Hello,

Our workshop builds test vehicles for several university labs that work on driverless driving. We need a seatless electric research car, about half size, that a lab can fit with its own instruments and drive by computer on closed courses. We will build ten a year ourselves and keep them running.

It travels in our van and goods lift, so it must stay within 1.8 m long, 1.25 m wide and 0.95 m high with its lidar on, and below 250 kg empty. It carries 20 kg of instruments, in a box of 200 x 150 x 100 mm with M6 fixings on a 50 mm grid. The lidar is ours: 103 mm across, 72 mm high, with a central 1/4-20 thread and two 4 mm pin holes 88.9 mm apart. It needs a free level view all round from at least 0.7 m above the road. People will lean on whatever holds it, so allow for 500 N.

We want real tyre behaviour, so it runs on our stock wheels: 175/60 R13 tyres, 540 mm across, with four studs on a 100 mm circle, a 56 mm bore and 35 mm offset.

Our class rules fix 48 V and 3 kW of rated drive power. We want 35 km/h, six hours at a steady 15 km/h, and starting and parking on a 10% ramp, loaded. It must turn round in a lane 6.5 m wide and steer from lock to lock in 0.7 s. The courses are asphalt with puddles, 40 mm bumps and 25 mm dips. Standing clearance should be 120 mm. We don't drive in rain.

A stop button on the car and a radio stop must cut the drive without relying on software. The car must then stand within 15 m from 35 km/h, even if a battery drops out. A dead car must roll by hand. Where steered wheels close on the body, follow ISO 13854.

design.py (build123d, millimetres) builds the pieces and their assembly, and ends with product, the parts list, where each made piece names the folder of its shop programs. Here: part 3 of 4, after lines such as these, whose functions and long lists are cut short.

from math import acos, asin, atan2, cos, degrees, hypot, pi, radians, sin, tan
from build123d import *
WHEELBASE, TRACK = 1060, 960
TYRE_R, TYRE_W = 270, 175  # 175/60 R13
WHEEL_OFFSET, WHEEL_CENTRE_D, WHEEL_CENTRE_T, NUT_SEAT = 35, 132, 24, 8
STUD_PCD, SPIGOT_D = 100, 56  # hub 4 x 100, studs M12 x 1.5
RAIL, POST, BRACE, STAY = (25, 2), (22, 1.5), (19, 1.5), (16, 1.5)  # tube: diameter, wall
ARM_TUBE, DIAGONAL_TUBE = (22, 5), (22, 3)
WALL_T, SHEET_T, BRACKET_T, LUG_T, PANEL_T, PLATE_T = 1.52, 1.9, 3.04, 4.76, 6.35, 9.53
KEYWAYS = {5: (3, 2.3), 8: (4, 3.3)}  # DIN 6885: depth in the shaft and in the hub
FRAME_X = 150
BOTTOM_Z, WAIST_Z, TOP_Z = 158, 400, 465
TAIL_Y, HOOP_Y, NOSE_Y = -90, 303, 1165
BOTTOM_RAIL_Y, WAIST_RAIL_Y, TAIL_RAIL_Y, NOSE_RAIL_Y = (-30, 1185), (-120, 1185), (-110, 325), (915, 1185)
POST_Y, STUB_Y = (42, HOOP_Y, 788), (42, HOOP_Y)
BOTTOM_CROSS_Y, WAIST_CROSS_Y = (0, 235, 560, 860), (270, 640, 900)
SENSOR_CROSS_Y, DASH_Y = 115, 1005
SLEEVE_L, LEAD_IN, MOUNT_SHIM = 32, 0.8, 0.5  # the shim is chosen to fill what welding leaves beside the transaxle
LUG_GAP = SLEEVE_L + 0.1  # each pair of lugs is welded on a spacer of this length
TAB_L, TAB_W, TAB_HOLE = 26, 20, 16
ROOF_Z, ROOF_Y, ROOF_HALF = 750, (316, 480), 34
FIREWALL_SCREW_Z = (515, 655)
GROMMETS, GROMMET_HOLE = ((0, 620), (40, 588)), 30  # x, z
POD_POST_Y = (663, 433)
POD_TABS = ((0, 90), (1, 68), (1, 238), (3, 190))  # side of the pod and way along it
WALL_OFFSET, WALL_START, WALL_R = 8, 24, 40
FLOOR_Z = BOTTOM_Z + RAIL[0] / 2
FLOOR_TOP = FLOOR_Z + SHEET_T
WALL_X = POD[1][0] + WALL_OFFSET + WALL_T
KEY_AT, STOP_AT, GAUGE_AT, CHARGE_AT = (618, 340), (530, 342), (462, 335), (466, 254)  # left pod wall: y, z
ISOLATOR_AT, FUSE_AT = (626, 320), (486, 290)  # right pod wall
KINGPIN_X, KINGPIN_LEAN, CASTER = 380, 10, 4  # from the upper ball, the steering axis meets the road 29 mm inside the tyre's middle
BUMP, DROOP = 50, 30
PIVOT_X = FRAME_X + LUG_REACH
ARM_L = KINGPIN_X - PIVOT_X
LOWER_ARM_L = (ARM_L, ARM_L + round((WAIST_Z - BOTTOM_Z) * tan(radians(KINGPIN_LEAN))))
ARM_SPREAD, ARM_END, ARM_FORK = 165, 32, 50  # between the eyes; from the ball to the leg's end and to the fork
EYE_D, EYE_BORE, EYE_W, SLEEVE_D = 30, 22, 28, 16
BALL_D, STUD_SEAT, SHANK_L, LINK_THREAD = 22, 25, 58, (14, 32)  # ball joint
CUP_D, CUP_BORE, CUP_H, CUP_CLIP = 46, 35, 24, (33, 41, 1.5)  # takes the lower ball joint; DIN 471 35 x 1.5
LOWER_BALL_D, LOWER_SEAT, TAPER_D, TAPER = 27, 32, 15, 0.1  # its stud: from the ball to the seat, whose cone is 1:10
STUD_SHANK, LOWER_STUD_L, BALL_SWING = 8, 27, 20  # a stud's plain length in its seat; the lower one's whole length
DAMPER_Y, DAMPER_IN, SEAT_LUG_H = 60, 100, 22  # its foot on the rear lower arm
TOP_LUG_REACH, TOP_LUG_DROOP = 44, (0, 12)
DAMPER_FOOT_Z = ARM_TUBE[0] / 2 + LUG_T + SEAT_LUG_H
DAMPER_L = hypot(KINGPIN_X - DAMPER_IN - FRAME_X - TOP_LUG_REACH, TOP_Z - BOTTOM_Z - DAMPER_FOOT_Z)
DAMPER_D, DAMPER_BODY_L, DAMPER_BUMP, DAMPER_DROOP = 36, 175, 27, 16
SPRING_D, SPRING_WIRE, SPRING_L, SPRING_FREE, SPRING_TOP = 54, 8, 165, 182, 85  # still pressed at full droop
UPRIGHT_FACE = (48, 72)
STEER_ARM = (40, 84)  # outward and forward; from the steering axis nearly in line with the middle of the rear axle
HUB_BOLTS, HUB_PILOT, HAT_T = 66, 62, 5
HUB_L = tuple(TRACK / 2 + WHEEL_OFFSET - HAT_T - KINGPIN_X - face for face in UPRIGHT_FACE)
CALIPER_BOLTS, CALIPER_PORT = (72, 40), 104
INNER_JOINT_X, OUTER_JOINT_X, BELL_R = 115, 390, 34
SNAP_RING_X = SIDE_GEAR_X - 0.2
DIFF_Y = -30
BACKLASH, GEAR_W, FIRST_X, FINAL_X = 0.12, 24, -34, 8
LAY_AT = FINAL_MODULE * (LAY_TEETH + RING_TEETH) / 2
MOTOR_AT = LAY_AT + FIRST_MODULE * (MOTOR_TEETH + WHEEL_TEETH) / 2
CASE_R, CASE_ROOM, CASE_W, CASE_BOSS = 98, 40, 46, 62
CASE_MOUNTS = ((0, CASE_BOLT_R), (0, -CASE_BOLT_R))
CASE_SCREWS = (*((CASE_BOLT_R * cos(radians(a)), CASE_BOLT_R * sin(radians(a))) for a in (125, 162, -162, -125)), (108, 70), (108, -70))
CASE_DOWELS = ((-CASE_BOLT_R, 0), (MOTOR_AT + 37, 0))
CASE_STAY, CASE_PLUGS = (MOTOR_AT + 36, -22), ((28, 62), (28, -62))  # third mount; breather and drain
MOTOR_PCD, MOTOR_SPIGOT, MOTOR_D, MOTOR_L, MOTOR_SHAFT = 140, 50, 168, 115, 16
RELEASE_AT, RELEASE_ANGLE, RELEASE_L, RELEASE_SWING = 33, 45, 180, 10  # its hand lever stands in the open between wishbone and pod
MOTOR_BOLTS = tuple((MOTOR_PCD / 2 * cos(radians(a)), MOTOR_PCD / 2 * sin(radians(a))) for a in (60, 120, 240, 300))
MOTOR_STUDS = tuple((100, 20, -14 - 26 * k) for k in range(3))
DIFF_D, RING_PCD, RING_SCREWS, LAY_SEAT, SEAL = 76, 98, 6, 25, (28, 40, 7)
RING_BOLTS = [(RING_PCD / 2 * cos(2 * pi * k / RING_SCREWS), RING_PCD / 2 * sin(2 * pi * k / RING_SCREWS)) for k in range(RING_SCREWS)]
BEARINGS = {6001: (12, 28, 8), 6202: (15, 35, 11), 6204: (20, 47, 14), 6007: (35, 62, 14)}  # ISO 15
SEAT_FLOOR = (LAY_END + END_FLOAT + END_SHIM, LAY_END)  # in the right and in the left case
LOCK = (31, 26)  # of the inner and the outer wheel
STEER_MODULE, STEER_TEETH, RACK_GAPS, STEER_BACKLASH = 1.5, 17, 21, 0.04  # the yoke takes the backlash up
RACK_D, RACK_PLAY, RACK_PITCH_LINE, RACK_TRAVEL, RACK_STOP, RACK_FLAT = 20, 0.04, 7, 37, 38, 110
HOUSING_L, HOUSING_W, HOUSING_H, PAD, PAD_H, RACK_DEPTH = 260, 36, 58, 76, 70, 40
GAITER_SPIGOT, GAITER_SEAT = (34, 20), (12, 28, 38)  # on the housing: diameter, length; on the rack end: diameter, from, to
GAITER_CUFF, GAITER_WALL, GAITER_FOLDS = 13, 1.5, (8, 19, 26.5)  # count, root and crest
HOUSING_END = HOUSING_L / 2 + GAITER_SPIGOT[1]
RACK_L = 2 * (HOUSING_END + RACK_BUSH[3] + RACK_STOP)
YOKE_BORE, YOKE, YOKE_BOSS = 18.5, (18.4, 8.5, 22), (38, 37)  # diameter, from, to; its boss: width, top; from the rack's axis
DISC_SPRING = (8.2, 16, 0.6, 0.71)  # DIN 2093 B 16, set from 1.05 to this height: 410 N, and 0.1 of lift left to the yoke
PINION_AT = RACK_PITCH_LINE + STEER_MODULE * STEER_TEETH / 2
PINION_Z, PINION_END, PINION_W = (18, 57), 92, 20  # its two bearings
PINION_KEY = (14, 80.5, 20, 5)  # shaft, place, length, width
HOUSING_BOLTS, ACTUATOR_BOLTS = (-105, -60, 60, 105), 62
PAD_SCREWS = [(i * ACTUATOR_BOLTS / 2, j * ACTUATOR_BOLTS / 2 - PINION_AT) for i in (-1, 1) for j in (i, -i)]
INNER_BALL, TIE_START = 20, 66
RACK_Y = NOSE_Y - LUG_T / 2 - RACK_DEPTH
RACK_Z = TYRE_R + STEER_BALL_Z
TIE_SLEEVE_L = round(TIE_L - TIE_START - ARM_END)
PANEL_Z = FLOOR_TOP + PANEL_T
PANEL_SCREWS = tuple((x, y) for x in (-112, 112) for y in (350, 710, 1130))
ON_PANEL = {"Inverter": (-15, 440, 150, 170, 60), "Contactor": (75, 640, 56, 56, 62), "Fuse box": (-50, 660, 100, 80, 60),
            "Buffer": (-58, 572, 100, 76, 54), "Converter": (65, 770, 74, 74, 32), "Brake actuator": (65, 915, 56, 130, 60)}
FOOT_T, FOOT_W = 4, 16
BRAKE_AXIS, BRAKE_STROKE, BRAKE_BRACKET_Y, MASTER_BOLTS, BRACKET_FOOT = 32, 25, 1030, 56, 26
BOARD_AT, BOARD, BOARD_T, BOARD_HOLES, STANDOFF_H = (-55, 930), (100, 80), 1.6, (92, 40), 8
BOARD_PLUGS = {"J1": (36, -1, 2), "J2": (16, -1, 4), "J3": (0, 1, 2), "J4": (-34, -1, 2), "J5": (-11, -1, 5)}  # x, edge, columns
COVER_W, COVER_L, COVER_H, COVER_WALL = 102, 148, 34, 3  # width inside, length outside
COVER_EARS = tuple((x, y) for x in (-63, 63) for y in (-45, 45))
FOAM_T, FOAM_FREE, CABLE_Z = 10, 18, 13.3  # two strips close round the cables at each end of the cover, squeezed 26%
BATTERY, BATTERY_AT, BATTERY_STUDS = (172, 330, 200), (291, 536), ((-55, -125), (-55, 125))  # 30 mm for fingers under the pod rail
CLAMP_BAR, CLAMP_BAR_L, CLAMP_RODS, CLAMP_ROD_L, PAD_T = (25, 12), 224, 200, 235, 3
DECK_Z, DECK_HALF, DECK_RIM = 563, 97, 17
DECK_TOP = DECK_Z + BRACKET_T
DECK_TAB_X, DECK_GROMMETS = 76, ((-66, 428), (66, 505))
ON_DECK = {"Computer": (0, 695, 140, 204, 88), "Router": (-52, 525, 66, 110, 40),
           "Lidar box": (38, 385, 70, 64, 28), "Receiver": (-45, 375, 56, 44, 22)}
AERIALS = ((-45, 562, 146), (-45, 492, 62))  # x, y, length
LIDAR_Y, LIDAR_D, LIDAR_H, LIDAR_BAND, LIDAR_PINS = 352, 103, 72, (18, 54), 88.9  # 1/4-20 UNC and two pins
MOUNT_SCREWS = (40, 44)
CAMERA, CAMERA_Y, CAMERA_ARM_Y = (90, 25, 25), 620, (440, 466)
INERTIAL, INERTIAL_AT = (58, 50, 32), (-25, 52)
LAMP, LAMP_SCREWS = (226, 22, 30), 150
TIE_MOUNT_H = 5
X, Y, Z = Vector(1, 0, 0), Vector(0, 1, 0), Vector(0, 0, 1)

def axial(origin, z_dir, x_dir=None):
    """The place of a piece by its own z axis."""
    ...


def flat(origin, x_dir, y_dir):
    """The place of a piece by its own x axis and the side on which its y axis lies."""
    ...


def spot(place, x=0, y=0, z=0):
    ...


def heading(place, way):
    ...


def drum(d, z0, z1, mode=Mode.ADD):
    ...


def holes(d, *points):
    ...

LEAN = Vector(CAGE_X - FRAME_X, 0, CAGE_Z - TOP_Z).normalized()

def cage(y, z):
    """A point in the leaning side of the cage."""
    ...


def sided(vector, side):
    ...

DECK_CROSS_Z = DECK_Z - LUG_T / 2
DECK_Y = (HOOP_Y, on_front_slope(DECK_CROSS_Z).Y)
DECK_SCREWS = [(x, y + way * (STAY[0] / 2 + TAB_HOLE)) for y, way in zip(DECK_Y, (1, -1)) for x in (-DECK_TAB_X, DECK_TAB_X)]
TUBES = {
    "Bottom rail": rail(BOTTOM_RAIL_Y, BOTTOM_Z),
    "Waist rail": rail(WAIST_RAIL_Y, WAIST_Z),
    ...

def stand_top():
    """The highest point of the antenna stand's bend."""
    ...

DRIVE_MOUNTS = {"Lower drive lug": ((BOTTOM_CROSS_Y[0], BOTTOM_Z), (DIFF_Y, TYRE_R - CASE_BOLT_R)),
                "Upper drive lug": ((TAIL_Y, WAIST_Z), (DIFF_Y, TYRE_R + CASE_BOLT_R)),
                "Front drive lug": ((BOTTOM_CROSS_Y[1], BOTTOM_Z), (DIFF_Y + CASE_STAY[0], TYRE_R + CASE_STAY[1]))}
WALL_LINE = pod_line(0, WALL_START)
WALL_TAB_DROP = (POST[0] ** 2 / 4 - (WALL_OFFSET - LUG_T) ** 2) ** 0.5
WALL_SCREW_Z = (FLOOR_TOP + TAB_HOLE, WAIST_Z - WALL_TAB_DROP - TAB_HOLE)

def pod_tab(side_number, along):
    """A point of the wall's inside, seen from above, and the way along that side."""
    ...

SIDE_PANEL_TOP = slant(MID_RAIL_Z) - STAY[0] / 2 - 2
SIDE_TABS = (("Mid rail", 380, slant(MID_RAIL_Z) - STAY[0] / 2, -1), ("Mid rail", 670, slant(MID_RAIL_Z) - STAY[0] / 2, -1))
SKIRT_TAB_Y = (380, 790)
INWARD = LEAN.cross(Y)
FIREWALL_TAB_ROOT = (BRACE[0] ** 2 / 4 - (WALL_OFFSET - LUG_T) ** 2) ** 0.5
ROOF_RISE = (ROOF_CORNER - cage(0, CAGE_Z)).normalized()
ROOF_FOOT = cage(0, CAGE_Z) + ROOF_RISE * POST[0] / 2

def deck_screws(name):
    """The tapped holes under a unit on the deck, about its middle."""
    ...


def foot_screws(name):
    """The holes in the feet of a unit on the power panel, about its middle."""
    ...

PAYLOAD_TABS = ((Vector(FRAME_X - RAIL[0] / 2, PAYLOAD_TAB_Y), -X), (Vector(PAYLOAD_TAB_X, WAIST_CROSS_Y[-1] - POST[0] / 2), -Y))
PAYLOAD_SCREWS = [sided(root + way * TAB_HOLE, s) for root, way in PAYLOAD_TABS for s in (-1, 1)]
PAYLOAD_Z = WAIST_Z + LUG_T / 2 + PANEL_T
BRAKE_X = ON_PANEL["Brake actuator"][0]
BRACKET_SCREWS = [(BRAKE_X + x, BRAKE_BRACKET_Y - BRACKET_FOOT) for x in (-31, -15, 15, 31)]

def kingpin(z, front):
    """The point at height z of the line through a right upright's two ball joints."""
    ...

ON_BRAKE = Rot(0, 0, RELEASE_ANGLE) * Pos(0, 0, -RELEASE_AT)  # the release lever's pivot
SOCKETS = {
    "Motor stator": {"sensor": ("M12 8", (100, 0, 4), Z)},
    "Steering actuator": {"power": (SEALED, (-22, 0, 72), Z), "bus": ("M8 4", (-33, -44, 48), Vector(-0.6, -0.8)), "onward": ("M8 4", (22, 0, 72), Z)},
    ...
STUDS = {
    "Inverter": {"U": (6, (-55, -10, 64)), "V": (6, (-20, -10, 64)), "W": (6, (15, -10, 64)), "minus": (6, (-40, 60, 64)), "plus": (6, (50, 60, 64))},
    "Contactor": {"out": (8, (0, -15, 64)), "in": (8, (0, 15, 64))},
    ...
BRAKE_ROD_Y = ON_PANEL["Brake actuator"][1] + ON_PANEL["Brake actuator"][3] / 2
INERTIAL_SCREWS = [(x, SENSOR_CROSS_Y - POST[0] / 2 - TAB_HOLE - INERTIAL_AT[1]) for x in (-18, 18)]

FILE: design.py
def make_outer_ring(number):
    bore, outside, width = BEARINGS[number]
    with BuildPart() as ring:
        drum(outside, 0, width)
        chamfer(ring.edges().filter_by(GeomType.CIRCLE), 0.3)
        holes(bore + 0.32 * (outside - bore) + 0.1, (0, 0))
    return ring.part


# ---------------------------------------------------------------- Where each copy goes, how it is joined, and in which order

# Pivot bolts and ball studs have lock nuts, adjustable links jam nuts. Every screw, stud and rod in a tapped hole, and the dampers'
# preload rings, go in with medium threadlocker

PLACES, BODIES, JOINS, ORDER = {}, {"frame": []}, [], []
JOINTS, LOOPS, SPRINGS, BENDS = [], [], [], []
SIDES = {-1: "left", 1: "right"}


def put(piece, place, body="frame"):
    PLACES.setdefault(piece, []).append(place)
    copy = f"{piece}-{len(PLACES[piece])}"
    BODIES.setdefault(body, []).append(copy)
    return copy


def join(kind, copy, *others):
    JOINS.extend([copy, other, kind] for other in others)
    return copy


def weld(piece, place, *others, body="frame"):
    return join("weld", put(piece, place, body), *others)  # MIG


def triple(vector):
    return [round(v, 6) for v in vector]


def step(copies, way=None, travel=60):
    """A step of the assembly: copies come in from way; several ways are a path."""
    entry = {"put": [copies] if isinstance(copies, str) else list(copies)}
    if isinstance(way, list):
        entry["path"] = [triple(move) for move in way]
    elif way is not None:
        entry |= {"from": triple(way), "travel": travel}
    return entry


def group(name, steps, way, travel=60):
    return [{"group": name, "steps": steps}, step("@" + name, way, travel)]


def fastened(piece, seats, way, body="frame", travel=25):
    """Screws or nuts that bear on seats and come in from way."""
    return step([put(piece, axial(seat, way), body) for seat in seats], way, travel)


def joint(name, kind, on, at, axis, **more):
    JOINTS.append({"name": name, "type": kind, "on": on, "moves": name, "at": triple(at), "axis": triple(axis), **more})


def tube_place(name, side=1, shift=(0, 0, 0)):
    place = TUBES[name]["place"]
    return flat(sided(spot(place), side) + Vector(shift), sided(heading(place, X), side), sided(heading(place, Y), side))


def ladder(rail_name, z, stations):
    """Two rails with cross tubes between them."""
    rails = {s: put(rail_name, tube_place(rail_name, s)) for s in SIDES}
    crosses = {y: weld("Cross tube", tube_place("Cross tube", 1, (0, y, z)), *rails.values()) for y in stations}
    return rails, crosses, [step(rails[-1]), step(crosses.values(), X), step(rails[1], X)]


def tab(root, way, across_it, on):
    return weld("Panel tab", flat(root, way, across_it), on)


def lug_pair(piece, root, way, on, body="frame"):
    """A fork, with both lead-ins on the inside."""
    return [weld(piece, axial(root + Y * k * (LUG_GAP + LUG_T) / 2, Y * -k, way), on, body=body) for k in (-1, 1)]


def weld_frame():
    bottom, bottom_cross, steps = ladder("Bottom rail", BOTTOM_Z, (*BOTTOM_CROSS_Y, NOSE_Y))
    waist, waist_cross, waist_steps = ladder("Waist rail", WAIST_Z, (TAIL_Y, *WAIST_CROSS_Y, NOSE_Y))
    tail, tail_cross, tail_steps = ladder("Tail rail", TOP_Z, (TAIL_Y, SENSOR_CROSS_Y))
    nose, nose_cross, nose_steps = ladder("Nose rail", TOP_Z, (DASH_Y, NOSE_Y))
    at = lambda name, s, y, *others: weld(name, tube_place(name, s, (0, y, 0)), *others)

    corner_posts = [at("Corner post", s, NOSE_Y, bottom[s], waist[s]) for s in SIDES]
    floor = weld("Floor", Pos(0, 0, FLOOR_Z), *bottom.values())
    pod = {s: at("Pod rail", s, 0, waist[s]) for s in SIDES}
    wall_tabs = [(s, sided(point - Z.cross(way) * LUG_T / 2, s), sided(way, s)) for s in SIDES for point, way in [pod_tab(*place) for place in POD_TABS]]
    stops = [weld("Battery stop", flat(Vector(s * BATTERY_AT[0], BATTERY_AT[1] + ahead, FLOOR_TOP) + way * k * (size + 1 + LUG_T) / 2, Z, Z.cross(way)), floor)
             for s in SIDES for way, size, ahead in ((X, BATTERY[0], 70), (Y, BATTERY[1], 0)) for k in (-1, 1)]
    waist_steps += [*[step(pod[s], X * s) for s in SIDES],
                    step([tab(root + Z * (WAIST_Z - WALL_TAB_DROP), -Z, way, pod[s]) for s, root, way in wall_tabs], -Z),
                    step([tab((s * (FRAME_X - LUG_T / 2), y, WAIST_Z + RAIL[0] / 2), Z, Y, waist[s]) for s in SIDES for y in SKIRT_TAB_Y], Z),
                    step([tab((0, y + POST[0] / 2, WAIST_Z), Y, X, waist_cross[y]) for y in TEE_CROSS_Y], [Y * 5, Z * 60]),
                    *[step(tab(sided(root, s) + Z * WAIST_Z, sided(way, s), Z.cross(way), on), [sided(way, s) * 5, Z * 60])
                      for s in SIDES for (root, way), on in zip(PAYLOAD_TABS, (waist[s], waist_cross[WAIST_CROSS_Y[-1]]))]]
    steps += [step([at("Post", s, y, bottom[s], waist[s]) for s in SIDES for y in POST_Y] + corner_posts, Z),
              step(floor, Z, 260),
              step([at("Pod post", s, y, floor, pod[s]) for s in SIDES for y in POD_POST_Y] + stops
                   + [tab(root + Z * FLOOR_TOP, Z, way, floor) for _, root, way in wall_tabs], Z),
              *group("waist ladder", waist_steps, Z)]
    short_posts = [at("Short corner post", s, NOSE_Y, waist[s], nose[s]) for s in SIDES]
    steps += [step(short_posts + [at("Short corner post", s, TAIL_Y, waist[s], tail[s]) for s in SIDES]
                   + [at("Short post", s, y, waist[s], tail[s]) for s in SIDES for y in STUB_Y]
                   + [at("Nose strut", s, 0, waist[s], nose[s]) for s in SIDES], Z),
              *group("tail ladder", tail_steps, Z), *group("nose ladder", nose_steps, Z),
              step([weld("Nose plate", flat((0, NOSE_Y, 0), X, Z), *corner_posts, waist_cross[NOSE_Y]),
                    weld("Nose panel", flat((0, NOSE_Y, (WAIST_Z + TOP_Z) / 2), X, Z), waist_cross[NOSE_Y], nose_cross[NOSE_Y])], Y)]

    hoop = {s: at("Cage rail", s, 0, tail[s], nose[s]) for s in SIDES}
    leg = {s: at("Cage leg", s, 0, hoop[s], tail[s]) for s in SIDES}
    mid = {s: at("Mid rail", s, 0, hoop[s], leg[s]) for s in SIDES}
    stay = {s: at("Side stay", s, 0, hoop[s], leg[s]) for s in SIDES}
    quarter = {s: weld("Quarter panel", flat(sided(cage(0, TOP_Z) + INWARD * (STAY[0] + SHEET_T) / 2, s), Y, sided(LEAN, s)), hoop[s], stay[s]) for s in SIDES}
    flank = {s: [step(hoop[s]), step([mid[s], stay[s]], sided(-LEAN, s)), step(leg[s], sided(-LEAN, s), 280), step(quarter[s], sided(INWARD, s))]
             for s in SIDES}
    bow, deck_front = [at(name, 1, 0, *hoop.values()) for name in ("Roof bow", "Front deck tube")]
    deck_rear = at("Rear deck tube", 1, 0, *leg.values())
    stand = at("Antenna stand", 1, 0, *hoop.values())
    steps += [*group("cage", [*flank[-1], step([bow, deck_front, deck_rear], X), *group("right flank", flank[1], X)], Z),
              step(weld("Roof", flat(sided(ROOF_FOOT, -1), sided(ROOF_RISE, -1), Y), *hoop.values()), Z),
              step(stand, (Z - Y).normalized()),
              step(weld("Antenna plate", Pos(stand_top()), stand), Z)]

    for s in SIDES:
        lugs = []
        for front in (False, True):
            lower, upper, along = kingpin(BOTTOM_Z, front).Y, kingpin(WAIST_Z, front).Y, ALONG[front]
            pivots = [(bottom[s], lower, BOTTOM_Z), (bottom[s], lower + along * ARM_SPREAD, BOTTOM_Z),
                      (waist[s], upper, WAIST_Z), (waist[s], upper + along * ARM_SPREAD, WAIST_Z), *([] if front else [(waist[s], TAIL_Y, WAIST_Z)])]
            lugs += [lug for on, y, z in pivots for lug in lug_pair("Pivot lug", Vector(s * FRAME_X, y, z), X * s, on)]
            lugs += lug_pair("Damper top lug", Vector(s * FRAME_X, lower + along * DAMPER_Y, TOP_Z), sided(top_lug_way(front), s), (tail, nose)[front][s])
        steps.append(step(lugs, X * s, 10))
    for name, on, sides in (("Lower drive lug", bottom_cross[BOTTOM_CROSS_Y[0]], SIDES), ("Upper drive lug", waist_cross[TAIL_Y], SIDES),
                            ("Front drive lug", bottom_cross[BOTTOM_CROSS_Y[1]], (1,))):
        root, eye = [Vector(0, *p) for p in DRIVE_MOUNTS[name]]
        lugs = [weld(name, flat(root + X * s * (CASE_W + LUG_T / 2 + MOUNT_SHIM * (s < 0)), eye - root, Z), on) for s in sides]
        steps.append(step(lugs, (eye - root).normalized(), 20))

    for s in SIDES:
        steps += [step([tab(sided(cage(y, TOP_Z) + LEAN * root + INWARD * LUG_T / 2, s), sided(-LEAN, s), Y, mid[s]) for _, y, root, _ in SIDE_TABS],
                       sided(-LEAN, s), 10),
                  step([tab(sided(cage(HOOP_Y - WALL_OFFSET + LUG_T / 2, z) + INWARD * FIREWALL_TAB_ROOT, s), sided(INWARD, s), sided(LEAN, s), leg[s])
                        for z in FIREWALL_SCREW_Z], sided(INWARD, s), 10)]
    steps += [step([tab((x, DECK_Y[0] + STAY[0] / 2, DECK_CROSS_Z), Y, X, deck_rear) for x in (-DECK_TAB_X, DECK_TAB_X)], Y, 10),
              step([tab((x, DECK_Y[1] - STAY[0] / 2, DECK_CROSS_Z), -Y, X, deck_front) for x in (-DECK_TAB_X, DECK_TAB_X)]
                   + [tab((INERTIAL_AT[0] + x, SENSOR_CROSS_Y - POST[0] / 2, TOP_Z), -Y, X, tail_cross[SENSOR_CROSS_Y]) for x, _ in INERTIAL_SCREWS], -Y, 10),
              step([tab((s * LAMP_SCREWS / 2, TAIL_Y - (POST[0] - LUG_T) / 2, LAMP_TAB_Z), -Z, X, tail_cross[TAIL_Y]) for s in SIDES], -Z, 10)]

    # after the powder coat
    for end, way in enumerate((-Y, Y)):
        steps.append(step([join("press", put("Tube plug", axial((s * FRAME_X, span[end], z), way)), rails[s]) for s in SIDES
                           for rails, span, z in ((bottom, BOTTOM_RAIL_Y, BOTTOM_Z), (waist, WAIST_RAIL_Y, WAIST_Z),
                                                  (tail, TAIL_RAIL_Y, TOP_Z), (nose, NOSE_RAIL_Y, TOP_Z))], way, 20))
    steps.append(step([join("press", put("Clinch nut", axial((x, y, FLOOR_Z), -Z)), floor) for x, y in CLAMP_FEET], -Z, 20))
    steps += tie_mounts("Floor-1", Z)
    ORDER.extend(steps)


ALONG = (1, -1)  # the way in which the wishbones' diagonals run
TEE_CROSS_Y = (TAIL_Y, WAIST_CROSS_Y[-1])
LAMP_TAB_Z = TOP_Z - (POST[0] ** 2 / 4 - (POST[0] / 2 - LUG_T) ** 2) ** 0.5
CLAMP_FEET = [(s * BATTERY_AT[0] + k * CLAMP_RODS / 2, BATTERY_AT[1]) for s in SIDES for k in (-1, 1)]


def top_lug_way(front):
    return X.rotate(Axis.Y, TOP_LUG_DROOP[front])


def damper_ends(front):
    """The top and the foot of a right damper."""
    top = Vector(FRAME_X, kingpin(BOTTOM_Z, front).Y + ALONG[front] * DAMPER_Y, TOP_Z) + top_lug_way(front) * TOP_LUG_REACH
    drop = top.Z - BOTTOM_Z - DAMPER_FOOT_Z
    return top, top + Vector((DAMPER_L ** 2 - drop ** 2) ** 0.5, 0, -drop)


def bearing(number, place, shaft, shaft_body, seat):
    return [join("press", put(f"Bearing {number} inner", place, shaft_body), shaft), join("press", put(f"Bearing {number} outer", place), seat)]


def ball_joint(ball, outward, stud_way, body, upright):
    """A ball joint with its jam nut, screwed into the end of a link."""
    housing_way = (stud_way - outward * stud_way.dot(outward)).normalized()
    steps = [step([put("Ball joint housing", axial(ball, housing_way, outward), body), put("Ball stud", axial(ball, stud_way, X), upright)]),
             fastened("Jam nut M14", [ball - outward * (ARM_END - 7)], -outward, body, 40)]
    return group(body + " ball joint", steps, outward, 40)


def lower_joint(ball, cup, body, upright):
    """The ball joint that carries the wheel's load, pressed into its cup."""
    housing, stud, boot = put("Lower joint housing", Pos(ball), body), put("Lower joint stud", Pos(ball), upright), put("Lower joint boot", Pos(ball), body)
    BENDS.append([boot, stud])
    return [step([join("press", housing, cup), stud, boot], -Z, 75),
            step(join("snap", put("Circlip 35", Pos(ball + Z * CUP_H / 2), body), housing), Z, 50)]


def bushed(centre, eye, body, bush="Pivot bush"):
    return [*[step(join("press", put(bush, axial(centre + way * EYE_W / 2, way), body), eye), way, 20) for way in (Y, -Y)],
            step(put("Pivot sleeve", axial(centre, Y)), Y, 35)]


def wishbone(body, side, front, ball, upright, foot=None):
    """An upper wishbone, or with a damper's foot a lower one. Gives its steps and the middles of its eyes."""
    out, spread = X * side, Y * ALONG[front]
    leg, brace = (("Wishbone leg", "Wishbone diagonal") if foot is None else
                  ("Front lower leg", "Front lower diagonal") if front else ("Rear lower leg", "Wishbone diagonal"))
    centres = [Vector(side * PIVOT_X, ball.Y, ball.Z) + spread * y for y in (0, ARM_SPREAD)]
    plane = flat(ball, out, spread)
    tubes = [put(leg, plane * TUBES[leg]["place"], body)]
    tubes.append(weld(brace, plane * TUBES[brace]["place"], tubes[0], body=body))
    eyes = [weld("Wishbone eye", axial(c, Y), on, body=body) for c, on in zip(centres, tubes)]
    steps = [step(tubes[0]), step(tubes[1], spread), step(eyes, -out)]
    if foot is None:
        steps += ball_joint(ball, out, -Z, body, upright)
    else:
        cup = weld("Ball joint cup", Pos(ball), tubes[0], body=body)
        plate = weld("Damper seat", flat((foot.X, ball.Y, ball.Z + (ARM_TUBE[0] + LUG_T) / 2), out, spread), *tubes, body=body)
        steps += [step(cup, out), step(plate, Z), step(lug_pair("Damper lug", foot - Z * SEAT_LUG_H, Z, plate, body), Z), *lower_joint(ball, cup, body, upright)]
    return steps + bushed(centres[0], eyes[0], body) + bushed(centres[1], eyes[1], body, "Floating bush"), centres

def arm_swing(length, spare=0):
    """The range of an arm, from full droop to full bump."""
    return [round(degrees(asin(z / length)), 1) for z in (-DROOP - spare, BUMP + spare)]


def toe_link(body, side, ball, upright):
    out, centre = X * side, Vector(side * PIVOT_X, ball.Y, ball.Z)
    eye = put("Toe link eye", axial(centre, Y, out), body)
    joint(body, "hinge", "frame", centre, Y * -side, range=arm_swing(ARM_L, 1))
    steps = [step(eye), *bushed(centre, eye, body), fastened("Left-hand nut", [centre + out * (ARM_END - 7)], out, body, 40),
             step(put("Toe link sleeve", axial(centre + out * ARM_END, out, Y), body), out, 40), *ball_joint(ball, out, -Z, body, upright)]
    return [*group(body, steps, Z, 40), *pivot_bolt(centre, -Y)]


def tie_rod(body, side, ball, upright):
    out, rack_ball = X * side, Vector(side * (RACK_L / 2 + INNER_BALL), RACK_Y, RACK_Z)
    way = (ball - rack_ball).normalized()
    end, cuff, neck = ball - way * (ARM_END + TIE_SLEEVE_L), Vector(side * (HOUSING_END - GAITER_CUFF / 2), RACK_Y, RACK_Z), sum(GAITER_SEAT[1:]) / 2
    on_gaiter = axial(cuff, rack_ball + way * neck - cuff, Z) * Pos(0, 0, -GAITER_CUFF / 2)
    rack_end = [put("Rack end socket", axial(rack_ball, out), "rack"), put("Rack end stud", axial(rack_ball, way), body)]
    gaiter = put("Rack gaiter", on_gaiter)
    clamp = join("crimp", put("Gaiter clamp", on_gaiter * Pos(0, 0, GAITER_CUFF / 2)), gaiter)
    nut, sleeve = put("Jam nut M14", axial(end - way * 7, way), body), put("Tie rod", axial(end, way), body)
    join("press", gaiter, "Steering housing-1")
    BENDS.extend([gaiter, other] for other in (*rack_end, nut, sleeve))
    joint(body, "ball", "rack", rack_ball, way, range={"tilt": [-BALL_SWING, BALL_SWING], "lean": [-BALL_SWING, BALL_SWING], "turn": [-5, 5]})
    return [step(rack_end, out, 25), *group(body + " gaiter", [step(gaiter), step(clamp, -heading(on_gaiter, Z))], way, 170),
            step(nut, way, 40), step(sleeve, way, 40), *ball_joint(ball, way, Z, body, upright)]


def pivot_bolt(centre, way, body="frame", approach=()):
    seat = way * (LUG_GAP / 2 + LUG_T)
    return [step(put("Bolt M10x55", axial(centre + seat, way), body), [way * 58, *approach]), fastened("Lock nut M10", [centre - seat], -way, body, 15)]


def half_shaft(name, side, wheel_body):
    """A jointed shaft from the differential to a rear hub."""
    inner, outer, out = Vector(side * INNER_JOINT_X, DIFF_Y, TYRE_R), Vector(side * OUTER_JOINT_X, 0, TYRE_R), X * side
    way = (outer - inner).normalized()
    output, inner_cross, sleeve, bar, outer_cross = [f"{name} {part}" for part in ("output", "inner cross", "shaft", "plunge", "outer cross")]
    near, far = axial(inner, way, Z), axial(outer, -way, Z)
    joint(output, "hinge", "frame", inner, X)
    joint(inner_cross, "hinge", output, inner, Z, range=[-15, 15])
    joint(sleeve, "hinge", inner_cross, inner, Z.cross(way), range=[-15, 15])
    joint(bar, "slide", sleeve, inner, way, range=[-10, 10])
    joint(outer_cross, "hinge", bar, outer, Z.cross(way), range=[-15, 15])
    LOOPS.extend({"between": [outer_cross, wheel_body], "at": triple(outer + Z * k * (BELL_R - 6)), "axis": [0, 0, 1]} for k in (-1, 1))  # its two trunnions
    return [put("Inner joint", axial(inner, out, Z), output), put("Joint cross", near, inner_cross), put("Shaft sleeve", near, sleeve),
            put("Joint boot", near, sleeve), put("Shaft bar", far, bar), put("Joint boot", far, bar), put("Joint cross", far, outer_cross),
            put("Outer joint", axial(outer, -out, Z), wheel_body), put("Snap ring", axial((side * SNAP_RING_X, DIFF_Y, TYRE_R), out, Z), output)]


def wheel_place(side, front, x):
    """On the wheel's axis at x, turned as the wheel stands."""
    return axial((side * x, WHEELBASE * front, TYRE_R), X * side, Z)


def coil_over(name, top, foot, lower):
    """A damper with its spring; it comes up through the upper wishbone."""
    damper, rod, down = name + " damper", name + " damper rod", (foot - top).normalized()
    on_damper = lambda distance: axial(top + down * distance, down, Y.cross(down))
    pair = [put("Damper body", on_damper(0), damper), put("Damper rod", axial(foot, -down, Y.cross(down)), rod)]
    spring = put(name.split()[0].title() + " coil spring", on_damper(SPRING_TOP))
    joint(damper, "hinge", "frame", top, Y, range=[-2, 2])
    joint(rod, "slide", damper, top, -down, range=[-DAMPER_DROOP, DAMPER_BUMP])
    LOOPS.append({"between": [rod, lower], "at": triple(foot), "axis": [0, 1, 0]})
    SPRINGS.append({"copy": spring, "from": [damper, triple(top + down * SPRING_TOP)], "to": [rod, triple(top + down * (SPRING_TOP + SPRING_L))]})
    return group(damper, [step(pair), step(spring, -down, 280), step(put("Preload ring", on_damper(SPRING_TOP), damper), -down, 100),
                          step([put("Pivot sleeve", axial(top, Y)), put("Pivot sleeve", axial(foot, Y), lower)], Y, 35)], down, 120)


def upright_steps(name, side, front, upright, wheel_body):
    """An upright with its hub and brake."""
    out, hub_x = X * side, KINGPIN_X + UPRIGHT_FACE[front]
    on = lambda x, y=0, z=0: Vector(side * (hub_x + x), WHEELBASE * front + y, TYRE_R + z)
    foot, arm, carrier, flange, disc, caliper = (
        ("Upright foot", "Toe arm", "Hub carrier", "Hub flange", "Brake disc", "Rear brake caliper"),
        ("Front upright foot", "Steering arm", "Front hub carrier", "Front hub flange", "Front brake disc", "Brake caliper"))[front]
    plate = put("Upright plate", flat(on(-PLATE_T / 2), -Y, Z), upright)
    joint(wheel_body, "hinge", upright, on(0), X)
    return [step(plate),
            step([weld(foot, axial(sided(kingpin(BOTTOM_Z, front), side) + Z * (LOWER_SEAT + PLATE_T / 2), -Z, out), plate, body=upright),
                  weld(arm, flat(sided(kingpin(WAIST_Z, front), side) - Z * (STUD_SEAT + PLATE_T / 2), out, Y * -ALONG[front]), plate, body=upright)], -out),
            step([put(carrier, axial(on(0), out, Y), upright), put(flange, wheel_place(side, front, hub_x), wheel_body)], out),
            fastened("Bolt M10x20", [on(-PLATE_T, i * HUB_BOLTS / 2, j * HUB_BOLTS / 2) for i in (-1, 1) for j in (-1, 1)], -out, upright),
            *group(name + " brake", [step(put(disc, wheel_place(side, front, hub_x + HUB_L[front]), wheel_body)),
                                     step(put(caliper, axial(on(0), out, -Y), upright), -Y)], out, 130),
            fastened("Bolt M10x20", [on(-PLATE_T, -CALIPER_BOLTS[0], k * CALIPER_BOLTS[1]) for k in (-1, 1)], -out, upright)]


def fit_corner(side, front):
    """Upright and link, then upper wishbone, damper and lower wishbone go on one at a time."""
    name = f"{'front' if front else 'rear'} {SIDES[side]}"
    lower, upper, link, upright, wheel_body = [f"{name} {part}" for part in ("lower arm", "upper arm", "tie rod" if front else "toe link", "upright", "wheel")]
    out, spread = X * side, Y * ALONG[front]
    low_ball, high_ball = [sided(kingpin(z, front), side) for z in (BOTTOM_Z, WAIST_Z)]
    link_ball = high_ball + (sided((*STEER_ARM, RACK_Z - WAIST_Z), side) if front else Y * TAIL_Y)
    top, foot = [sided(end, side) for end in damper_ends(front)]
    lower_steps, lower_eyes = wishbone(lower, side, front, low_ball, upright, foot)
    upper_steps, upper_eyes = wishbone(upper, side, front, high_ball, upright)

    swing, lock = [-BALL_SWING, BALL_SWING], sorted((-side * LOCK[0], side * LOCK[1])) if front else [-2, 2]
    joint(lower, "hinge", "frame", lower_eyes[0], Y * -side, range=arm_swing(LOWER_ARM_L[front]))
    # the damper and the rack limit the corner; the ranges of the joints that only follow are what those joints allow
    joint(upper, "hinge", "frame", upper_eyes[0], Y * -side, range=arm_swing(ARM_L, 1))
    joint(upright, "ball", lower, low_ball, (high_ball - low_ball).normalized(), range={"tilt": swing, "lean": swing, "turn": lock})
    LOOPS.extend({"between": [body, upright], "type": "ball", "at": triple(ball)} for body, ball in ((upper, high_ball), (link, link_ball)))

    stud_nut = lambda ball, way: fastened("Lock nut M10", [ball + way * (STUD_SEAT + PLATE_T)], way, upright, 16)
    bolts = lambda eyes, *approach: [entry for eye, way in zip(eyes, (spread, -spread)) for entry in pivot_bolt(eye, way, approach=approach)]
    knuckle = upright_steps(name, side, front, upright, wheel_body)
    if front:
        ORDER.extend([*tie_rod(link, side, link_ball, upright), *group(upright, knuckle, [Z * 26, out * 150]), stud_nut(link_ball, Z)])
    else:
        ORDER.extend([step(half_shaft(SIDES[side], side, wheel_body), out, 200), *group(upright, knuckle, out, 180),
                      fastened("Axle nut", [(side * (KINGPIN_X + UPRIGHT_FACE[0] + HUB_L[0] - 4), 0, TYRE_R)], out, wheel_body, 45),
                      *toe_link(link, side, link_ball, upright), stud_nut(link_ball, -Z)])
    ORDER.extend([*group(upper, upper_steps, [Z * 35, out * 100]), *bolts(upper_eyes, Z * 28), stud_nut(high_ball, -Z),
                  *coil_over(name, top, foot, lower), *pivot_bolt(top, spread),
                  *group(lower, lower_steps, -Z), *bolts(lower_eyes), *pivot_bolt(foot, -spread, lower),
                  fastened("Lock nut M12", [low_ball + Z * (LOWER_SEAT + PLATE_T)], Z, upright, 18)])


def fit_drive():
    at = lambda u, x, side=1, v=0: axial((x, DIFF_Y + u, TYRE_R + v), X * side, Y)
    seats = lambda points, x, u=0: [spot(at(u + p, x, v=q)) for p, q in points]
    cases = {-1: put("Left case", at(0, 0, -1)), 1: put("Right case", at(0, 0))}  # liquid gasket between them and 0.3 l of oil inside
    carrier, ring = put("Differential case", at(0, 0), "final drive"), put("Ring gear", at(0, FINAL_X), "final drive")
    differential = [step([carrier, put("Differential spider", axial(spot(at(0, 0)), Z), "final drive"),
                          *[put("Side gear", axial(spot(at(0, 0)), X * s, Z), f"{SIDES[s]} output") for s in SIDES]]),
                    step(ring, X), fastened("Cap screw M8x20", seats(RING_BOLTS, 0), -X, "final drive"),
                    *[step(bearing(6007, at(0, s * CASE_ROOM, s), carrier, "final drive", cases[s]), X * s, 20) for s in SIDES]]
    shaft = put("Lay shaft", at(LAY_AT, 0), "lay shaft")
    lay_bearing = {s: step(bearing(6204, at(LAY_AT, s * CASE_ROOM, s), shaft, "lay shaft", cases[s]), X * s, 20) for s in SIDES}
    key_place = lambda u, floor: axial(spot(at(u + floor, FIRST_X + GEAR_W / 2)), Y, X)
    lay = [step(shaft), step(put("Key 8x7x20", key_place(LAY_AT, LAY_SEAT / 2 - KEYWAYS[8][0]), "lay shaft"), Y, 20),
           step(put("Lay gear", at(LAY_AT, FIRST_X), "lay shaft"), -X),
           step(join("snap", put("Circlip 25", at(LAY_AT, FIRST_X, -1), "lay shaft"), shaft), -X, 25),
           lay_bearing[-1]]
    steps = [step(cases[-1]), step([join("press", put("Dowel 6x16", at(u, -9, v=v)), cases[-1]) for u, v in CASE_DOWELS], X, 20),
             *group("lay shaft", lay, X, 70), *group("differential", differential, X, 110), lay_bearing[1],
             *group("right case", [step(cases[1]), step([put(f"End shim {number}", at(u, SEAT_FLOOR[0], -1)) for number, u in ((6007, 0), (6204, LAY_AT))], -X)], X, 70),
             fastened("Cap screw M6x60", seats(CASE_SCREWS, CASE_W), X, travel=65),
             step([put(name, axial(seat, X)) for name, seat in zip(("Breather", "Drain plug"), seats(CASE_PLUGS, CASE_BOSS))], X, 20),
             *[step(join("press", put("Shaft seal", at(0, s * CASE_BOSS, -s)), cases[s]), X * s, 20) for s in SIDES]]
    rotor = put("Motor rotor", at(MOTOR_AT, -CASE_BOSS), "motor")
    brake_place = at(MOTOR_AT, -CASE_BOSS - MOTOR_L)
    brake = [put("Parking brake", brake_place), put("Release lever", brake_place * ON_BRAKE, "brake release")]
    joint("brake release", "hinge", "frame", spot(brake_place * ON_BRAKE), heading(brake_place * ON_BRAKE, Y), range=[0, RELEASE_SWING], holds_by=brake)
    motor = [step([put("Motor stator", at(MOTOR_AT, -CASE_BOSS)), rotor, *brake]),
             step(put("Motor O-ring", at(MOTOR_AT, 5.35 - CASE_BOSS)), X),
             step(put("Key 5x5x20", key_place(MOTOR_AT, MOTOR_SHAFT / 2 - KEYWAYS[5][0]), "motor"), Y, 20),
             step(put("Motor pinion", at(MOTOR_AT, FIRST_X), "motor"), X),
             step(join("snap", put("Circlip 16", at(MOTOR_AT, FIRST_X + GEAR_W), "motor"), rotor), X, 20)]
    ORDER.extend([*group("transaxle", steps, -Y, 340),
                  step([put("Mount shim", axial(seat, -X)) for seat in seats(CASE_MOUNTS, -CASE_W)], -Y, 25),
                  fastened("Cap screw M8x120", seats(CASE_MOUNTS, CASE_W + LUG_T), X, travel=125),
                  fastened("Lock nut M8", seats(CASE_MOUNTS, -CASE_W - MOUNT_SHIM - LUG_T), -X),
                  fastened("Cap screw M8x20", seats([CASE_STAY], CASE_W + LUG_T), X),
                  *group("motor", motor, -X, 220),
                  fastened("Cap screw M8x120", seats(MOTOR_BOLTS, CASE_W, MOTOR_AT), X, travel=125)])
    for name, u in (("final drive", 0), ("lay shaft", LAY_AT), ("motor", MOTOR_AT)):
        joint(name, "hinge", "frame", spot(at(u, 0)), X)


def fit_steering():
    base = axial((0, RACK_Y + RACK_DEPTH, RACK_Z), -Y, X)
    on_pinion = lambda z: base * Pos(0, -PINION_AT, z) * Rot(0, 0, 90)
    housing, pinion = put("Steering housing", base), put("Steering pinion", on_pinion(0), "steering")
    steps = [step(housing),
             *[step(join("press", put("Rack bush", axial((s * HOUSING_END, RACK_Y, RACK_Z), X * s)), housing), X * s, 30) for s in SIDES],
             step(bearing(6001, on_pinion(PINION_Z[0]), pinion, "steering", housing), -Y),
             step(put("Steering rack", base * Pos(0, 0, RACK_DEPTH), "rack"), X, 360),
             *group("pinion", [step(pinion), step(bearing(6202, on_pinion(PINION_Z[1]), pinion, "steering", housing), -Y),
                               step(put("Key 5x5x20", axial(spot(on_pinion(PINION_KEY[1]), PINION_KEY[0] / 2 - KEYWAYS[5][0]), Z, Y), "steering"), Z, 20)], -Y),
             step([put("Steering actuator", base * Pos(0, -PINION_AT, PAD_H)), put("Steering output", on_pinion(PAD_H), "steering")], -Y, 30)]
    for s in SIDES:
        steps.append(step([put("Bolt M6x16", axial(spot(base, x, y, PAD_H + 6), -Y)) for x, y in PAD_SCREWS if x * s > 0], [Y * -18, X * 40 * s]))
    on_yoke = lambda z: Pos(0, RACK_Y, RACK_Z + z)
    steps += [step(put(name, on_yoke(z)), Z) for name, z in (("Rack yoke", 0), ("Yoke spring", YOKE[2]), ("Yoke screw", YOKE[2] + DISC_SPRING[3]),
                                                            ("Jam nut M20x1.5", YOKE_BOSS[1]))]
    ORDER.extend([*group("steering gear", steps, [Y * -15, Z * -10, X * -400]), fastened("Cap screw M8x20", [(x, NOSE_Y + LUG_T / 2, RACK_Z) for x in HOUSING_BOLTS], Y)])
    lock = round(degrees(RACK_TRAVEL / (STEER_MODULE * STEER_TEETH / 2)))
    joint("steering", "hinge", "frame", spot(on_pinion(RACK_DEPTH)), Y, range=[-lock, lock])
    joint("rack", "slide", "frame", (0, RACK_Y, RACK_Z), X, range=[-RACK_STOP, RACK_STOP])


def cable_seals(base, way):
    return step([join("glue", put(f"{end} cable seal", flat(Vector(*BOARD_AT, PANEL_Z + CABLE_Z) + Y * edge * (COVER_L - FOAM_T) / 2, X, way)), base)
                 for end, edge in (("Rear", -1), ("Front", 1))], way, 30)


def fit_power_panel():
    steps = [step(put("Power panel", Pos(0, 0, FLOOR_TOP))), *tie_mounts("Power panel-1", Z)]
    for name, (x, y, *_) in ON_PANEL.items():
        unit = [put(name, Pos(x, y, PANEL_Z))]
        if name == "Brake actuator":
            unit.append(put("Brake rod", axial((x, BRAKE_ROD_Y, PANEL_Z + BRAKE_AXIS), Y), "brake"))
        steps += [step(unit, Z), fastened("Cap screw M5x10", [(x + u, y + v, PANEL_Z + FOOT_T) for u, v in foot_screws(name)], Z)]
    master = axial((BRAKE_X, BRAKE_BRACKET_Y, PANEL_Z + BRAKE_AXIS), Y, -X)
    steps += [*group("master cylinder", [step(put("Brake bracket", axial((BRAKE_X, BRAKE_BRACKET_Y - BRACKET_FOOT - 12, PANEL_Z), Z, Y))),
                                         step([put("Master cylinder", master), put("Master piston", master, "brake"),
                                               put("Fluid reservoir", Pos(spot(master, 0, 24, 62)))], Y),
                                         fastened("Bolt M8x16", [spot(master, s * MASTER_BOLTS / 2, 0, -LUG_T) for s in SIDES], -Y),
                                         fastened("Jam nut M8", [(BRAKE_X, BRAKE_ROD_Y + 18, PANEL_Z + BRAKE_AXIS)], -Y, "brake")], Y, 30),
              fastened("Button screw M5x10", [(*p, PANEL_Z + LUG_T) for p in BRACKET_SCREWS], Z)]
    joint("brake", "slide", "frame", spot(master), Y, range=[0, BRAKE_STROKE])
    board = Vector(*BOARD_AT, PANEL_Z)
    posts = [board + Vector(i * BOARD_HOLES[0] / 2, j * BOARD_HOLES[1] / 2) for i in (-1, 1) for j in (-1, 1)]
    steps += [fastened("Standoff", posts, Z), step(put("Controller board", Pos(board + Z * STANDOFF_H)), Z),
              fastened("Button screw M3x6", [p + Z * (STANDOFF_H + BOARD_T) for p in posts], Z),
              step([join("glue", put("Cover gasket", Pos(board + X * s * (COVER_W + COVER_WALL + 2) / 2)), "Power panel-1") for s in SIDES], Z),
              cable_seals("Power panel-1", Z)]
    ORDER.extend([*group("power panel", steps, Y, 870), fastened("Button screw M6x8", [(*p, FLOOR_Z) for p in PANEL_SCREWS], -Z)])
    for y, way in zip(TEE_CROSS_Y, (Z, -Z)):
        seat = Vector(0, y + POST[0] / 2 + TAB_HOLE, WAIST_Z) + way * LUG_T / 2
        ORDER.extend([step(put("Brake tee", axial(seat, way, Y.cross(way))), way, 20), fastened("Cap screw M5x10", [seat + way * FOOT_T], way, travel=15)])


def fit_pods():
    for s in SIDES:
        top = Vector(s * BATTERY_AT[0], BATTERY_AT[1], FLOOR_TOP + BATTERY[2])
        feet = [Vector(x, y) for x, y in CLAMP_FEET if x * s > 0]
        bar = put("Battery bar", Pos(top + Z * (PAD_T + CLAMP_BAR[1] / 2)))
        ORDER.extend([step(put("Battery", Pos(top - Z * BATTERY[2]) * Rot(0, 0, 90 - 90 * s)), Z, 260),
                      fastened("Threaded rod", [p + Z * (FLOOR_Z - 5 + CLAMP_ROD_L) for p in feet], Z),
                      *group(f"{SIDES[s]} battery bar", [step(bar), step(join("glue", put("Battery pad", Pos(top)), bar), -Z)], Z),
                      fastened("Lock nut M6", [p + Z * (top.Z + PAD_T + CLAMP_BAR[1]) for p in feet], Z)])
        way, out = pod_tab(0, 0)[1], X * s
        on_wall = lambda at, depth=0, facing=1: axial((s * (WALL_X - depth), *at), out * facing, Y * s)
        steps = [step(put(f"{SIDES[s].title()} pod wall", axial(sided((*WALL_LINE[0], 0), s), sided(Z.cross(way), s), sided(way, s))))]
        fittings = {"Key switch": KEY_AT, "Stop button body": STOP_AT, "Gauge": GAUGE_AT, "Charge socket": CHARGE_AT} if s < 0 else {}
        for name, at in fittings.items():
            head = [put(name, on_wall(at))]
            if name == "Stop button body":
                head.append(put("Stop button head", on_wall(at), "stop button"))
                joint("stop button", "slide", "frame", spot(on_wall(at)), -out, range=[0, 5], holds_by=head)
            steps += [step(head, out), step(put("Switch nut", on_wall(at, WALL_T, -1)), -out)]
            if name in ("Key switch", "Stop button body"):
                steps.append(step(join("clamp", put("Key contacts" if name == "Key switch" else "Stop contacts", on_wall(at)), head[0]), -out))
        if s > 0:
            steps += [step([put(name, on_wall(ISOLATOR_AT, WALL_T, -1)) for name in ("Isolator body", "Isolator key")], -out),
                      step(put("Switch nut", on_wall(ISOLATOR_AT)), out),
                      step(put("Main fuse", on_wall(FUSE_AT, WALL_T, -1)), -out),
                      fastened("Button screw M5x10", [spot(on_wall(FUSE_AT), k * 12) for k in (-1, 1)], out)]
        ORDER.extend(group(f"{SIDES[s]} pod wall", steps, out, 320))
        for n in sorted({n for n, _ in POD_TABS}):
            normal = Z.cross(pod_tab(n, 0)[1])
            ORDER.append(fastened("Button screw M5x8", [sided(pod_tab(n, along)[0] + normal * WALL_T + Z * z, s)
                                                        for m, along in POD_TABS if m == n for z in WALL_SCREW_Z], sided(normal, s), travel=12))


def fit_sensors():
    wall = Y * (HOOP_Y - WALL_OFFSET)
    firewall = put("Firewall", flat(wall, X, Z))
    ORDER.extend([step(firewall, -Z, 560),
                  fastened("Button screw M5x8", [sided(cage(wall.Y - SHEET_T, z) + INWARD * (FIREWALL_TAB_ROOT + TAB_HOLE), s)
                                                 for s in SIDES for z in FIREWALL_SCREW_Z], -Y, travel=12),
                  step([join("snap", put("Grommet", flat((x, wall.Y, z), X, Z)), firewall) for x, z in GROMMETS], -Y, 20)])
    deck = put("Deck", flat((-DECK_HALF, 0, DECK_Z + DECK_RIM), -Z, Y))
    steps = [step(deck), step([join("snap", put("Deck grommet", Pos(*at, DECK_Z)), deck) for at in DECK_GROMMETS], Z, 20),
             step([put(name, Pos(x, y, DECK_TOP)) for name, (x, y, *_) in ON_DECK.items()], Z),
             fastened("Button screw M4x10", [(x + u, y + v, DECK_Z) for name, (x, y, *_) in ON_DECK.items() for u, v in deck_screws(name)], -Z),
             step([put(name, Pos(x, y, DECK_TOP + ON_DECK["Router"][4])) for name, (x, y, _) in zip(("Long aerial", "Short aerial"), AERIALS)], Z)]
    ORDER.extend([*group("deck", steps, [Z * 9, Y * 600]),
                  *[step(put("Button screw M5x8", Pos(x, y, DECK_TOP)), [Z * 26, X * 3 * x if y < sum(DECK_Y) / 2 else Y * 500]) for x, y in DECK_SCREWS]])
    seat, under = Vector(0, LIDAR_Y, ROOF_Z), ROOF_Z - BRACKET_T
    mount = put("Lidar mount", Pos(seat))
    lidar = [step(mount), step([join("press", put("Dowel 4x10", Pos(seat + Y * k * LIDAR_PINS / 2)), mount) for k in (-1, 1)], Z, 20),
             step([put(name, Pos(seat + Z * PANEL_T)) for name in ("Lidar base", "Lidar window", "Lidar cap")], Z, 20), fastened("Tripod screw", [seat], -Z)]
    camera = [step(put("Camera arm", Pos(0, 0, under - PANEL_T))), step(put("Camera", Pos(0, CAMERA_Y, under - PANEL_T - CAMERA[2])), -Z, 20),
              fastened("Tripod screw", [(0, CAMERA_Y, under)], Z)]
    lamp = Vector(0, TAIL_Y - POST[0] / 2, LAMP_TAB_Z - TAB_HOLE)
    ORDER.extend([*group("lidar", lidar, Z),
                  fastened("Button screw M5x8", [(i * MOUNT_SCREWS[0] / 2, LIDAR_Y + j * MOUNT_SCREWS[1] / 2, under) for i in (-1, 1) for j in (-1, 1)], -Z),
                  *group("camera", camera, Y, 150), fastened("Button screw M5x8", [(0, y, ROOF_Z) for y in CAMERA_ARM_Y], Z),
                  step([put("Inertial unit", Pos(*INERTIAL_AT, TOP_Z + LUG_T / 2)),
                        join("magnet", put("Satellite antenna", Pos(stand_top() + Z * BRACKET_T)), "Antenna plate-1")], Z, 30),
                  fastened("Button screw M5x10", [(INERTIAL_AT[0] + x, INERTIAL_AT[1] + y, TOP_Z + LUG_T / 2 + FOOT_T) for x, y in INERTIAL_SCREWS], Z),
                  step(put("Tail lamp", flat(lamp + Z * (LAMP[2] / 2 + 7), X, Z)), -Y),
                  fastened("Button screw M5x10", [lamp + X * s * LAMP_SCREWS / 2 - Y * FOOT_T for s in SIDES], -Y)])


def close_electrics():
    """What goes on once the cables are laid."""
    board = Vector(*BOARD_AT, PANEL_Z)
    cover = put("Controller cover", Pos(board))
    ORDER.extend([*group("controller cover", [step(cover), cable_seals(cover, -Z)], [Z * 25, Y * 400]),
                  fastened("Cap screw M5x40", [board + Vector(*p, COVER_H) for p in COVER_EARS], Z, travel=45)])
    terminals = {unit: [(size, Pos(at)) for size, at in studs.values()] for unit, studs in STUDS.items()}
    for unit, studs in (terminals | {"Motor stator": [(6, axial(at, Y)) for at in MOTOR_STUDS]}).items():
        for n, place in enumerate(PLACES[unit], 1):
            caps = [join("press", put(f"Terminal cap M{size}", place * stud), f"{unit}-{n}") for size, stud in studs]
            ORDER.append(step(caps, heading(place * studs[0][1], Z), 15))


def fit_payload_plate():
    ORDER.extend([step(put("Payload plate", Pos(0, 0, PAYLOAD_Z - PANEL_T)), [Z * 40, X * 400]),
                  fastened("Cap screw M5x12", [p + Z * PAYLOAD_Z for p in PAYLOAD_SCREWS], Z)])


def fit_side_panel(s):
    down, outward = sided(-LEAN, s), sided(-INWARD, s)
    ORDER.extend([step(put(f"{SIDES[s].title()} side panel", axial(sided(cage(0, TOP_Z) + LEAN * SIDE_PANEL_TOP, s), outward, down)), X * s),
                  fastened("Button screw M5x8", [sided(cage(y, TOP_Z) + LEAN * (root - TAB_HOLE), s) + outward * SHEET_T for _, y, root, _ in SIDE_TABS], outward),
                  fastened("Button screw M5x8", [(s * (FRAME_X + SHEET_T), y, WAIST_Z + RAIL[0] / 2 + TAB_HOLE) for y in SKIRT_TAB_Y], X * s)])


def fit_wheel(side, front):
    end = "Front" if front else "Rear"
    body, place = f"{end.lower()} {SIDES[side]} wheel", wheel_place(side, front, TRACK / 2)
    rim = put(end + " wheel", place, body)
    ORDER.extend([step([rim, put(end + " tyre", place, body)], X * side, 180),
                  fastened("Wheel nut", [spot(place * Rot(0, 0, 90 * k), STUD_PCD / 2, 0, WHEEL_OFFSET + NUT_SEAT) for k in range(4)], X * side, body, 45),
                  step(join("press", put("Centre cap", place * Pos(0, 0, WHEEL_OFFSET + WHEEL_CENTRE_T), body), rim), X * side)])


def lay_out():
    corners = [(side, front) for front in (False, True) for side in SIDES]
    weld_frame()
    fit_power_panel()
    fit_drive()
    fit_steering()
    for corner in corners:
        fit_corner(*corner)
    fit_pods()
    fit_sensors()
    ORDER.extend(tie_mounts("Lidar box-1", [Z * 40, X * 300]))
    close_electrics()
    fit_payload_plate()
    for side in SIDES:
        fit_side_panel(side)
    for corner in corners:
        fit_wheel(*corner)


# ---------------------------------------------------------------- Wiring and brake lines
#
# 48 V, 70 A: two batteries in series (51.2 V nominal, 58.4 V on charge), 150 A fuse, isolator, contactor, inverter, motor, all in 25 mm2.
#     The inverter's 220 A are phase current. It draws 120 A at most, so that with the 25 A below the batteries' 150 A are never reached:
#     peak torque holds to 20 km/h and falls beyond.
# 48 V, 25 A, taken ahead of the contactor so that steering and brake work during a stop, in 25 mm2 as far as the fuse box. The charge
#     socket (10 A) hangs on that directly. Behind the box's blocking diode lie the buffer (10 A), the key (1 A) and the relay that the key closes.
#     The relay feeds steering actuator (10 A), brake actuator (5 A), converter (7.5 A), gauge (1 A) and the inverter's key input (3 A).
#     With the key off all of these are dead, and the car still charges.
# If a battery or the main fuse opens, the buffer carries steering, brake and controller (300 W) for 5 s; a stop from 40 km/h takes 2.5 s.
# The inverter runs its logic and the parking brake from its key input, and charges its link from there.
#     The board closes the contactor only when the inverter reports the link charged.
# 12 V, 20 A from the converter, whose minus is the batteries': controller board (2 A), computer (7.5 A), router (1 A), lidar box (2 A).
# 5 V from the computer's USB: camera and inertial unit.
# Motor: inverter, three phase cables. Its Hall sensors, thermistor and parking brake: inverter, "Motor sensors".
# Steering and brake actuators hold their own drivers and encoders. CAN and ENABLE run inverter - board - steering - brake,
#     with the terminators of inverter and brake actuator switched in.
# Stop loop: board, buffer's ready contact, charge socket's interlock, stop button, receiver's relay, contactor coil. When it opens, the contactor
#     drops, ENABLE falls and the brake actuator applies 550 N, which is 0.5 g. The inverter closes the parking brake at standstill, or after 3 s.
# ENABLE is the loop's end, RUN, behind a transistor on the board: the board can let it fall, but cannot raise it while the loop is open.
#     In the inverter it feeds the torque-off input. When the steering reports a fault or falls silent, the board lets ENABLE fall and opens COIL.
# The brake actuator's driver is set to 800 N at most.

# Tie mounts: what each is stuck to, where, and the way of its bundle
TIE_MOUNTS = {
    **{name: ("Floor-1", (x, y, FLOOR_TOP), way) for name, x, y, way in (
        ("pod 1", -190, 735, X), ("pod 2", -345, 724, X), ("key", -415, 650, Y), ("stop", -415, 570, Y), ("gauge", -415, 500, Y),
        ("feed", 290, 736, X), *[(f"pipe {k}", 135, 1040 - 170 * k, Y) for k in range(5)])},
    **{name: ("Power panel-1", (x, y, PANEL_Z), Y) for name, x, y in (
        ("J4", -89, 815), ("J5", -66, 815), ("J2", -39, 815), ("bus", 23, 680), ("lamp 1", 105, 540), ("lamp 2", 105, 400))},
    "inertial": ("Lidar box-1", (22, ON_DECK["Lidar box"][1], DECK_TOP + ON_DECK["Lidar box"][4]), Y),
}
CAN_CORES = (("CANH", "white"), ("CANL", "blue"), ("ENABLE", "brown"), ("GND", "black"))


def tie_mounts(base, way):
    return [step(join("glue", put("Tie mount", axial(at, Z, along)), base), way, 30) for on, at, along in TIE_MOUNTS.values() if on == base]


def saddle(name, bundle=6):
    _, at, along = TIE_MOUNTS[name]
    return {"tie": f"Tie mount-{list(TIE_MOUNTS).index(name) + 1}", "at": triple(Vector(at) + Z * (TIE_MOUNT_H + bundle / 2)), "along": triple(along)}


def tie(piece, at, along):
    """A cable tie round the nearest tube of a kind."""
    offsets = [spot(place.inverse(), *at) for place in PLACES[piece]]
    nearest = min(offsets, key=lambda p: hypot(p.Y, p.Z, min(p.X, 0)))
    return {"tie": f"{piece}-{offsets.index(nearest) + 1}", "at": triple(at), "along": triple(Vector(along).normalized())}


def ending(unit, by, at, out, row=X, n=1, **more):
    """An end on a unit, in the unit's own coordinates."""
    place = PLACES[unit][n - 1]
    return {"on": f"{unit}-{n}", "by": by, "at": triple(spot(place, *at)), "out": triple(heading(place, out)), "row": triple(heading(place, row)), **more}


def plug(unit, name):
    kind, at, way = SOCKETS[unit][name]
    return ending(unit, kind, at, way, Y if way == X else X, keyed="label")


def header(reference):
    return {"board": "Controller board-1", "ref": reference, "out": [0, BOARD_PLUGS[reference][1], 0], "keyed": "label"}


def through_seal(reference):
    x, edge, _ = BOARD_PLUGS[reference]
    return BOARD_AT[0] + x, BOARD_AT[1] + edge * COVER_L / 2, PANEL_Z + CABLE_Z


def lug(unit, name, out, n=1):
    size, at = STUDS[unit][name]
    return ending(unit, f"ring M{size}", at, X, Z, n) | {"out": triple(Vector(out).normalized())}


def harness(name, ends, holds, *runs, **conductors):
    listed = lambda run: [triple(stop) if isinstance(stop, (tuple, Vector)) else stop for stop in run]
    return {"name": name, "after": "Tie mount-" + str(len(TIE_MOUNTS)), "ends": ends, "holds": holds,
            "runs": [run | {"via": listed(run["via"])} if isinstance(run, dict) else listed(run) for run in runs], **conductors}


def covered(cover, *via):
    return {"via": via, "cover": cover}


def lead(name, *way, laid=None, **conductors):
    """A harness without branches, from end a to end b: way lists them with the free lengths, points and holds between."""
    holds = {f"t{k}": hold for k, hold in enumerate([stop for stop in way[1:-1] if isinstance(stop, dict)], 1)}
    names = iter(holds)
    via = ["a", *[next(names) if isinstance(stop, dict) else stop for stop in way[1:-1]], "b"]
    return harness(name, {"a": way[0], "b": way[-1]}, holds, {"via": via, **(laid or {})}, **conductors)


def power_cable(name, net, *way, amps=70):
    return lead(name, *way, wires=[[net, "a.1", "b.1", f"25 mm2 {'red' if '+' in net else 'black'} silicone", amps]])


def pair(nets, a, b, size, amps):
    return [[net, f"{a}.{pin}", f"{b}.{pin}", f"{size} {colour}", amps] for pin, (net, colour) in enumerate(zip(nets, ("red", "black")), 1)]


def supply(name, nets, size, amps, *way):
    return lead(name, *way, laid={"cover": "sleeve"}, wires=pair(nets, "a", "b", size, amps))


def cable(kind, d, cores=(), ends=("a", "b"), first_pin=1, amps=0.1):
    listed = [[net, str(first_pin + k), str(k + 1), colour, 1.3 if "PARK" in net else amps] for k, (net, colour) in enumerate(cores)]
    return {"kind": kind, "d": d, "from": ends[0], "to": ends[1], **({"cores": listed} if cores else {})}


def can_cable(*ends):
    return cable("4x0.14 screened twisted cable", 4.4, CAN_CORES, ends)

def traction_wiring():
    under_cross = lambda x: tie("Cross tube", (x, WAIST_CROSS_Y[1], WAIST_Z - 16), X)
    motor_cores = zip(("HALL A", "HALL B", "HALL C", "+5V", "SENSOR 0V", "THERMISTOR", "PARK+", "PARK-"),
                      ("white", "brown", "green", "yellow", "grey", "pink", "red", "blue"))
    return [
        power_cable("Battery link", "MID", lug("Battery", "plus", X), 145, (-160, 650, 372), under_cross(-90), 185, under_cross(90),
                    145, (160, 650, 372), lug("Battery", "minus", -X, 2)),
        power_cable("Battery plus", "B+", lug("Battery", "plus", X, 2), 278, (385, 410, 383), (435, 420, 355), lug("Main fuse", "in", (0, -1, 1.5))),
        power_cable("Fuse link", "FUSED+", lug("Main fuse", "out", (0, 3, 1)), 90, lug("Isolator body", "in", (0, -3, -1))),
        power_cable("Main feed", "+48V", lug("Isolator body", "out", (0, 1, -1)), 238, (400, 710, 240), saddle("feed", 9),
                    245, (170, 720, 215), lug("Contactor", "in", (2, 1, 0))),
        power_cable("Inverter feed", "DC+", lug("Contactor", "out", (-1, -3, 0)), 113, lug("Inverter", "plus", (1, 3, 0))),
        power_cable("Battery minus", "B-", lug("Battery", "minus", X), 270, (-185, 413, 372), (-150, 450, 310), (-120, 495, 255), lug("Inverter", "minus", -X)),
        *[power_cable("Phase " + phase, phase, lug("Inverter", phase, -Y), length, ending("Motor stator", "ring M6", stud, X, Y), amps=80)
          for phase, stud, length in zip("WVU", MOTOR_STUDS, (205, 200, 195))],
        power_cable("Auxiliary feed", "+48V", lug("Contactor", "in", -X), 79, lug("Fuse box", "plus", X), amps=25),
        power_cable("Auxiliary return", "B-", lug("Inverter", "minus", Y), 121, lug("Fuse box", "minus", -Y), amps=25),
        lead("Motor sensors", plug("Motor stator", "sensor"), 115, plug("Inverter", "sensor"),
             cables=[cable("8x0.14 screened cable", 5.4, list(motor_cores))]),
    ]
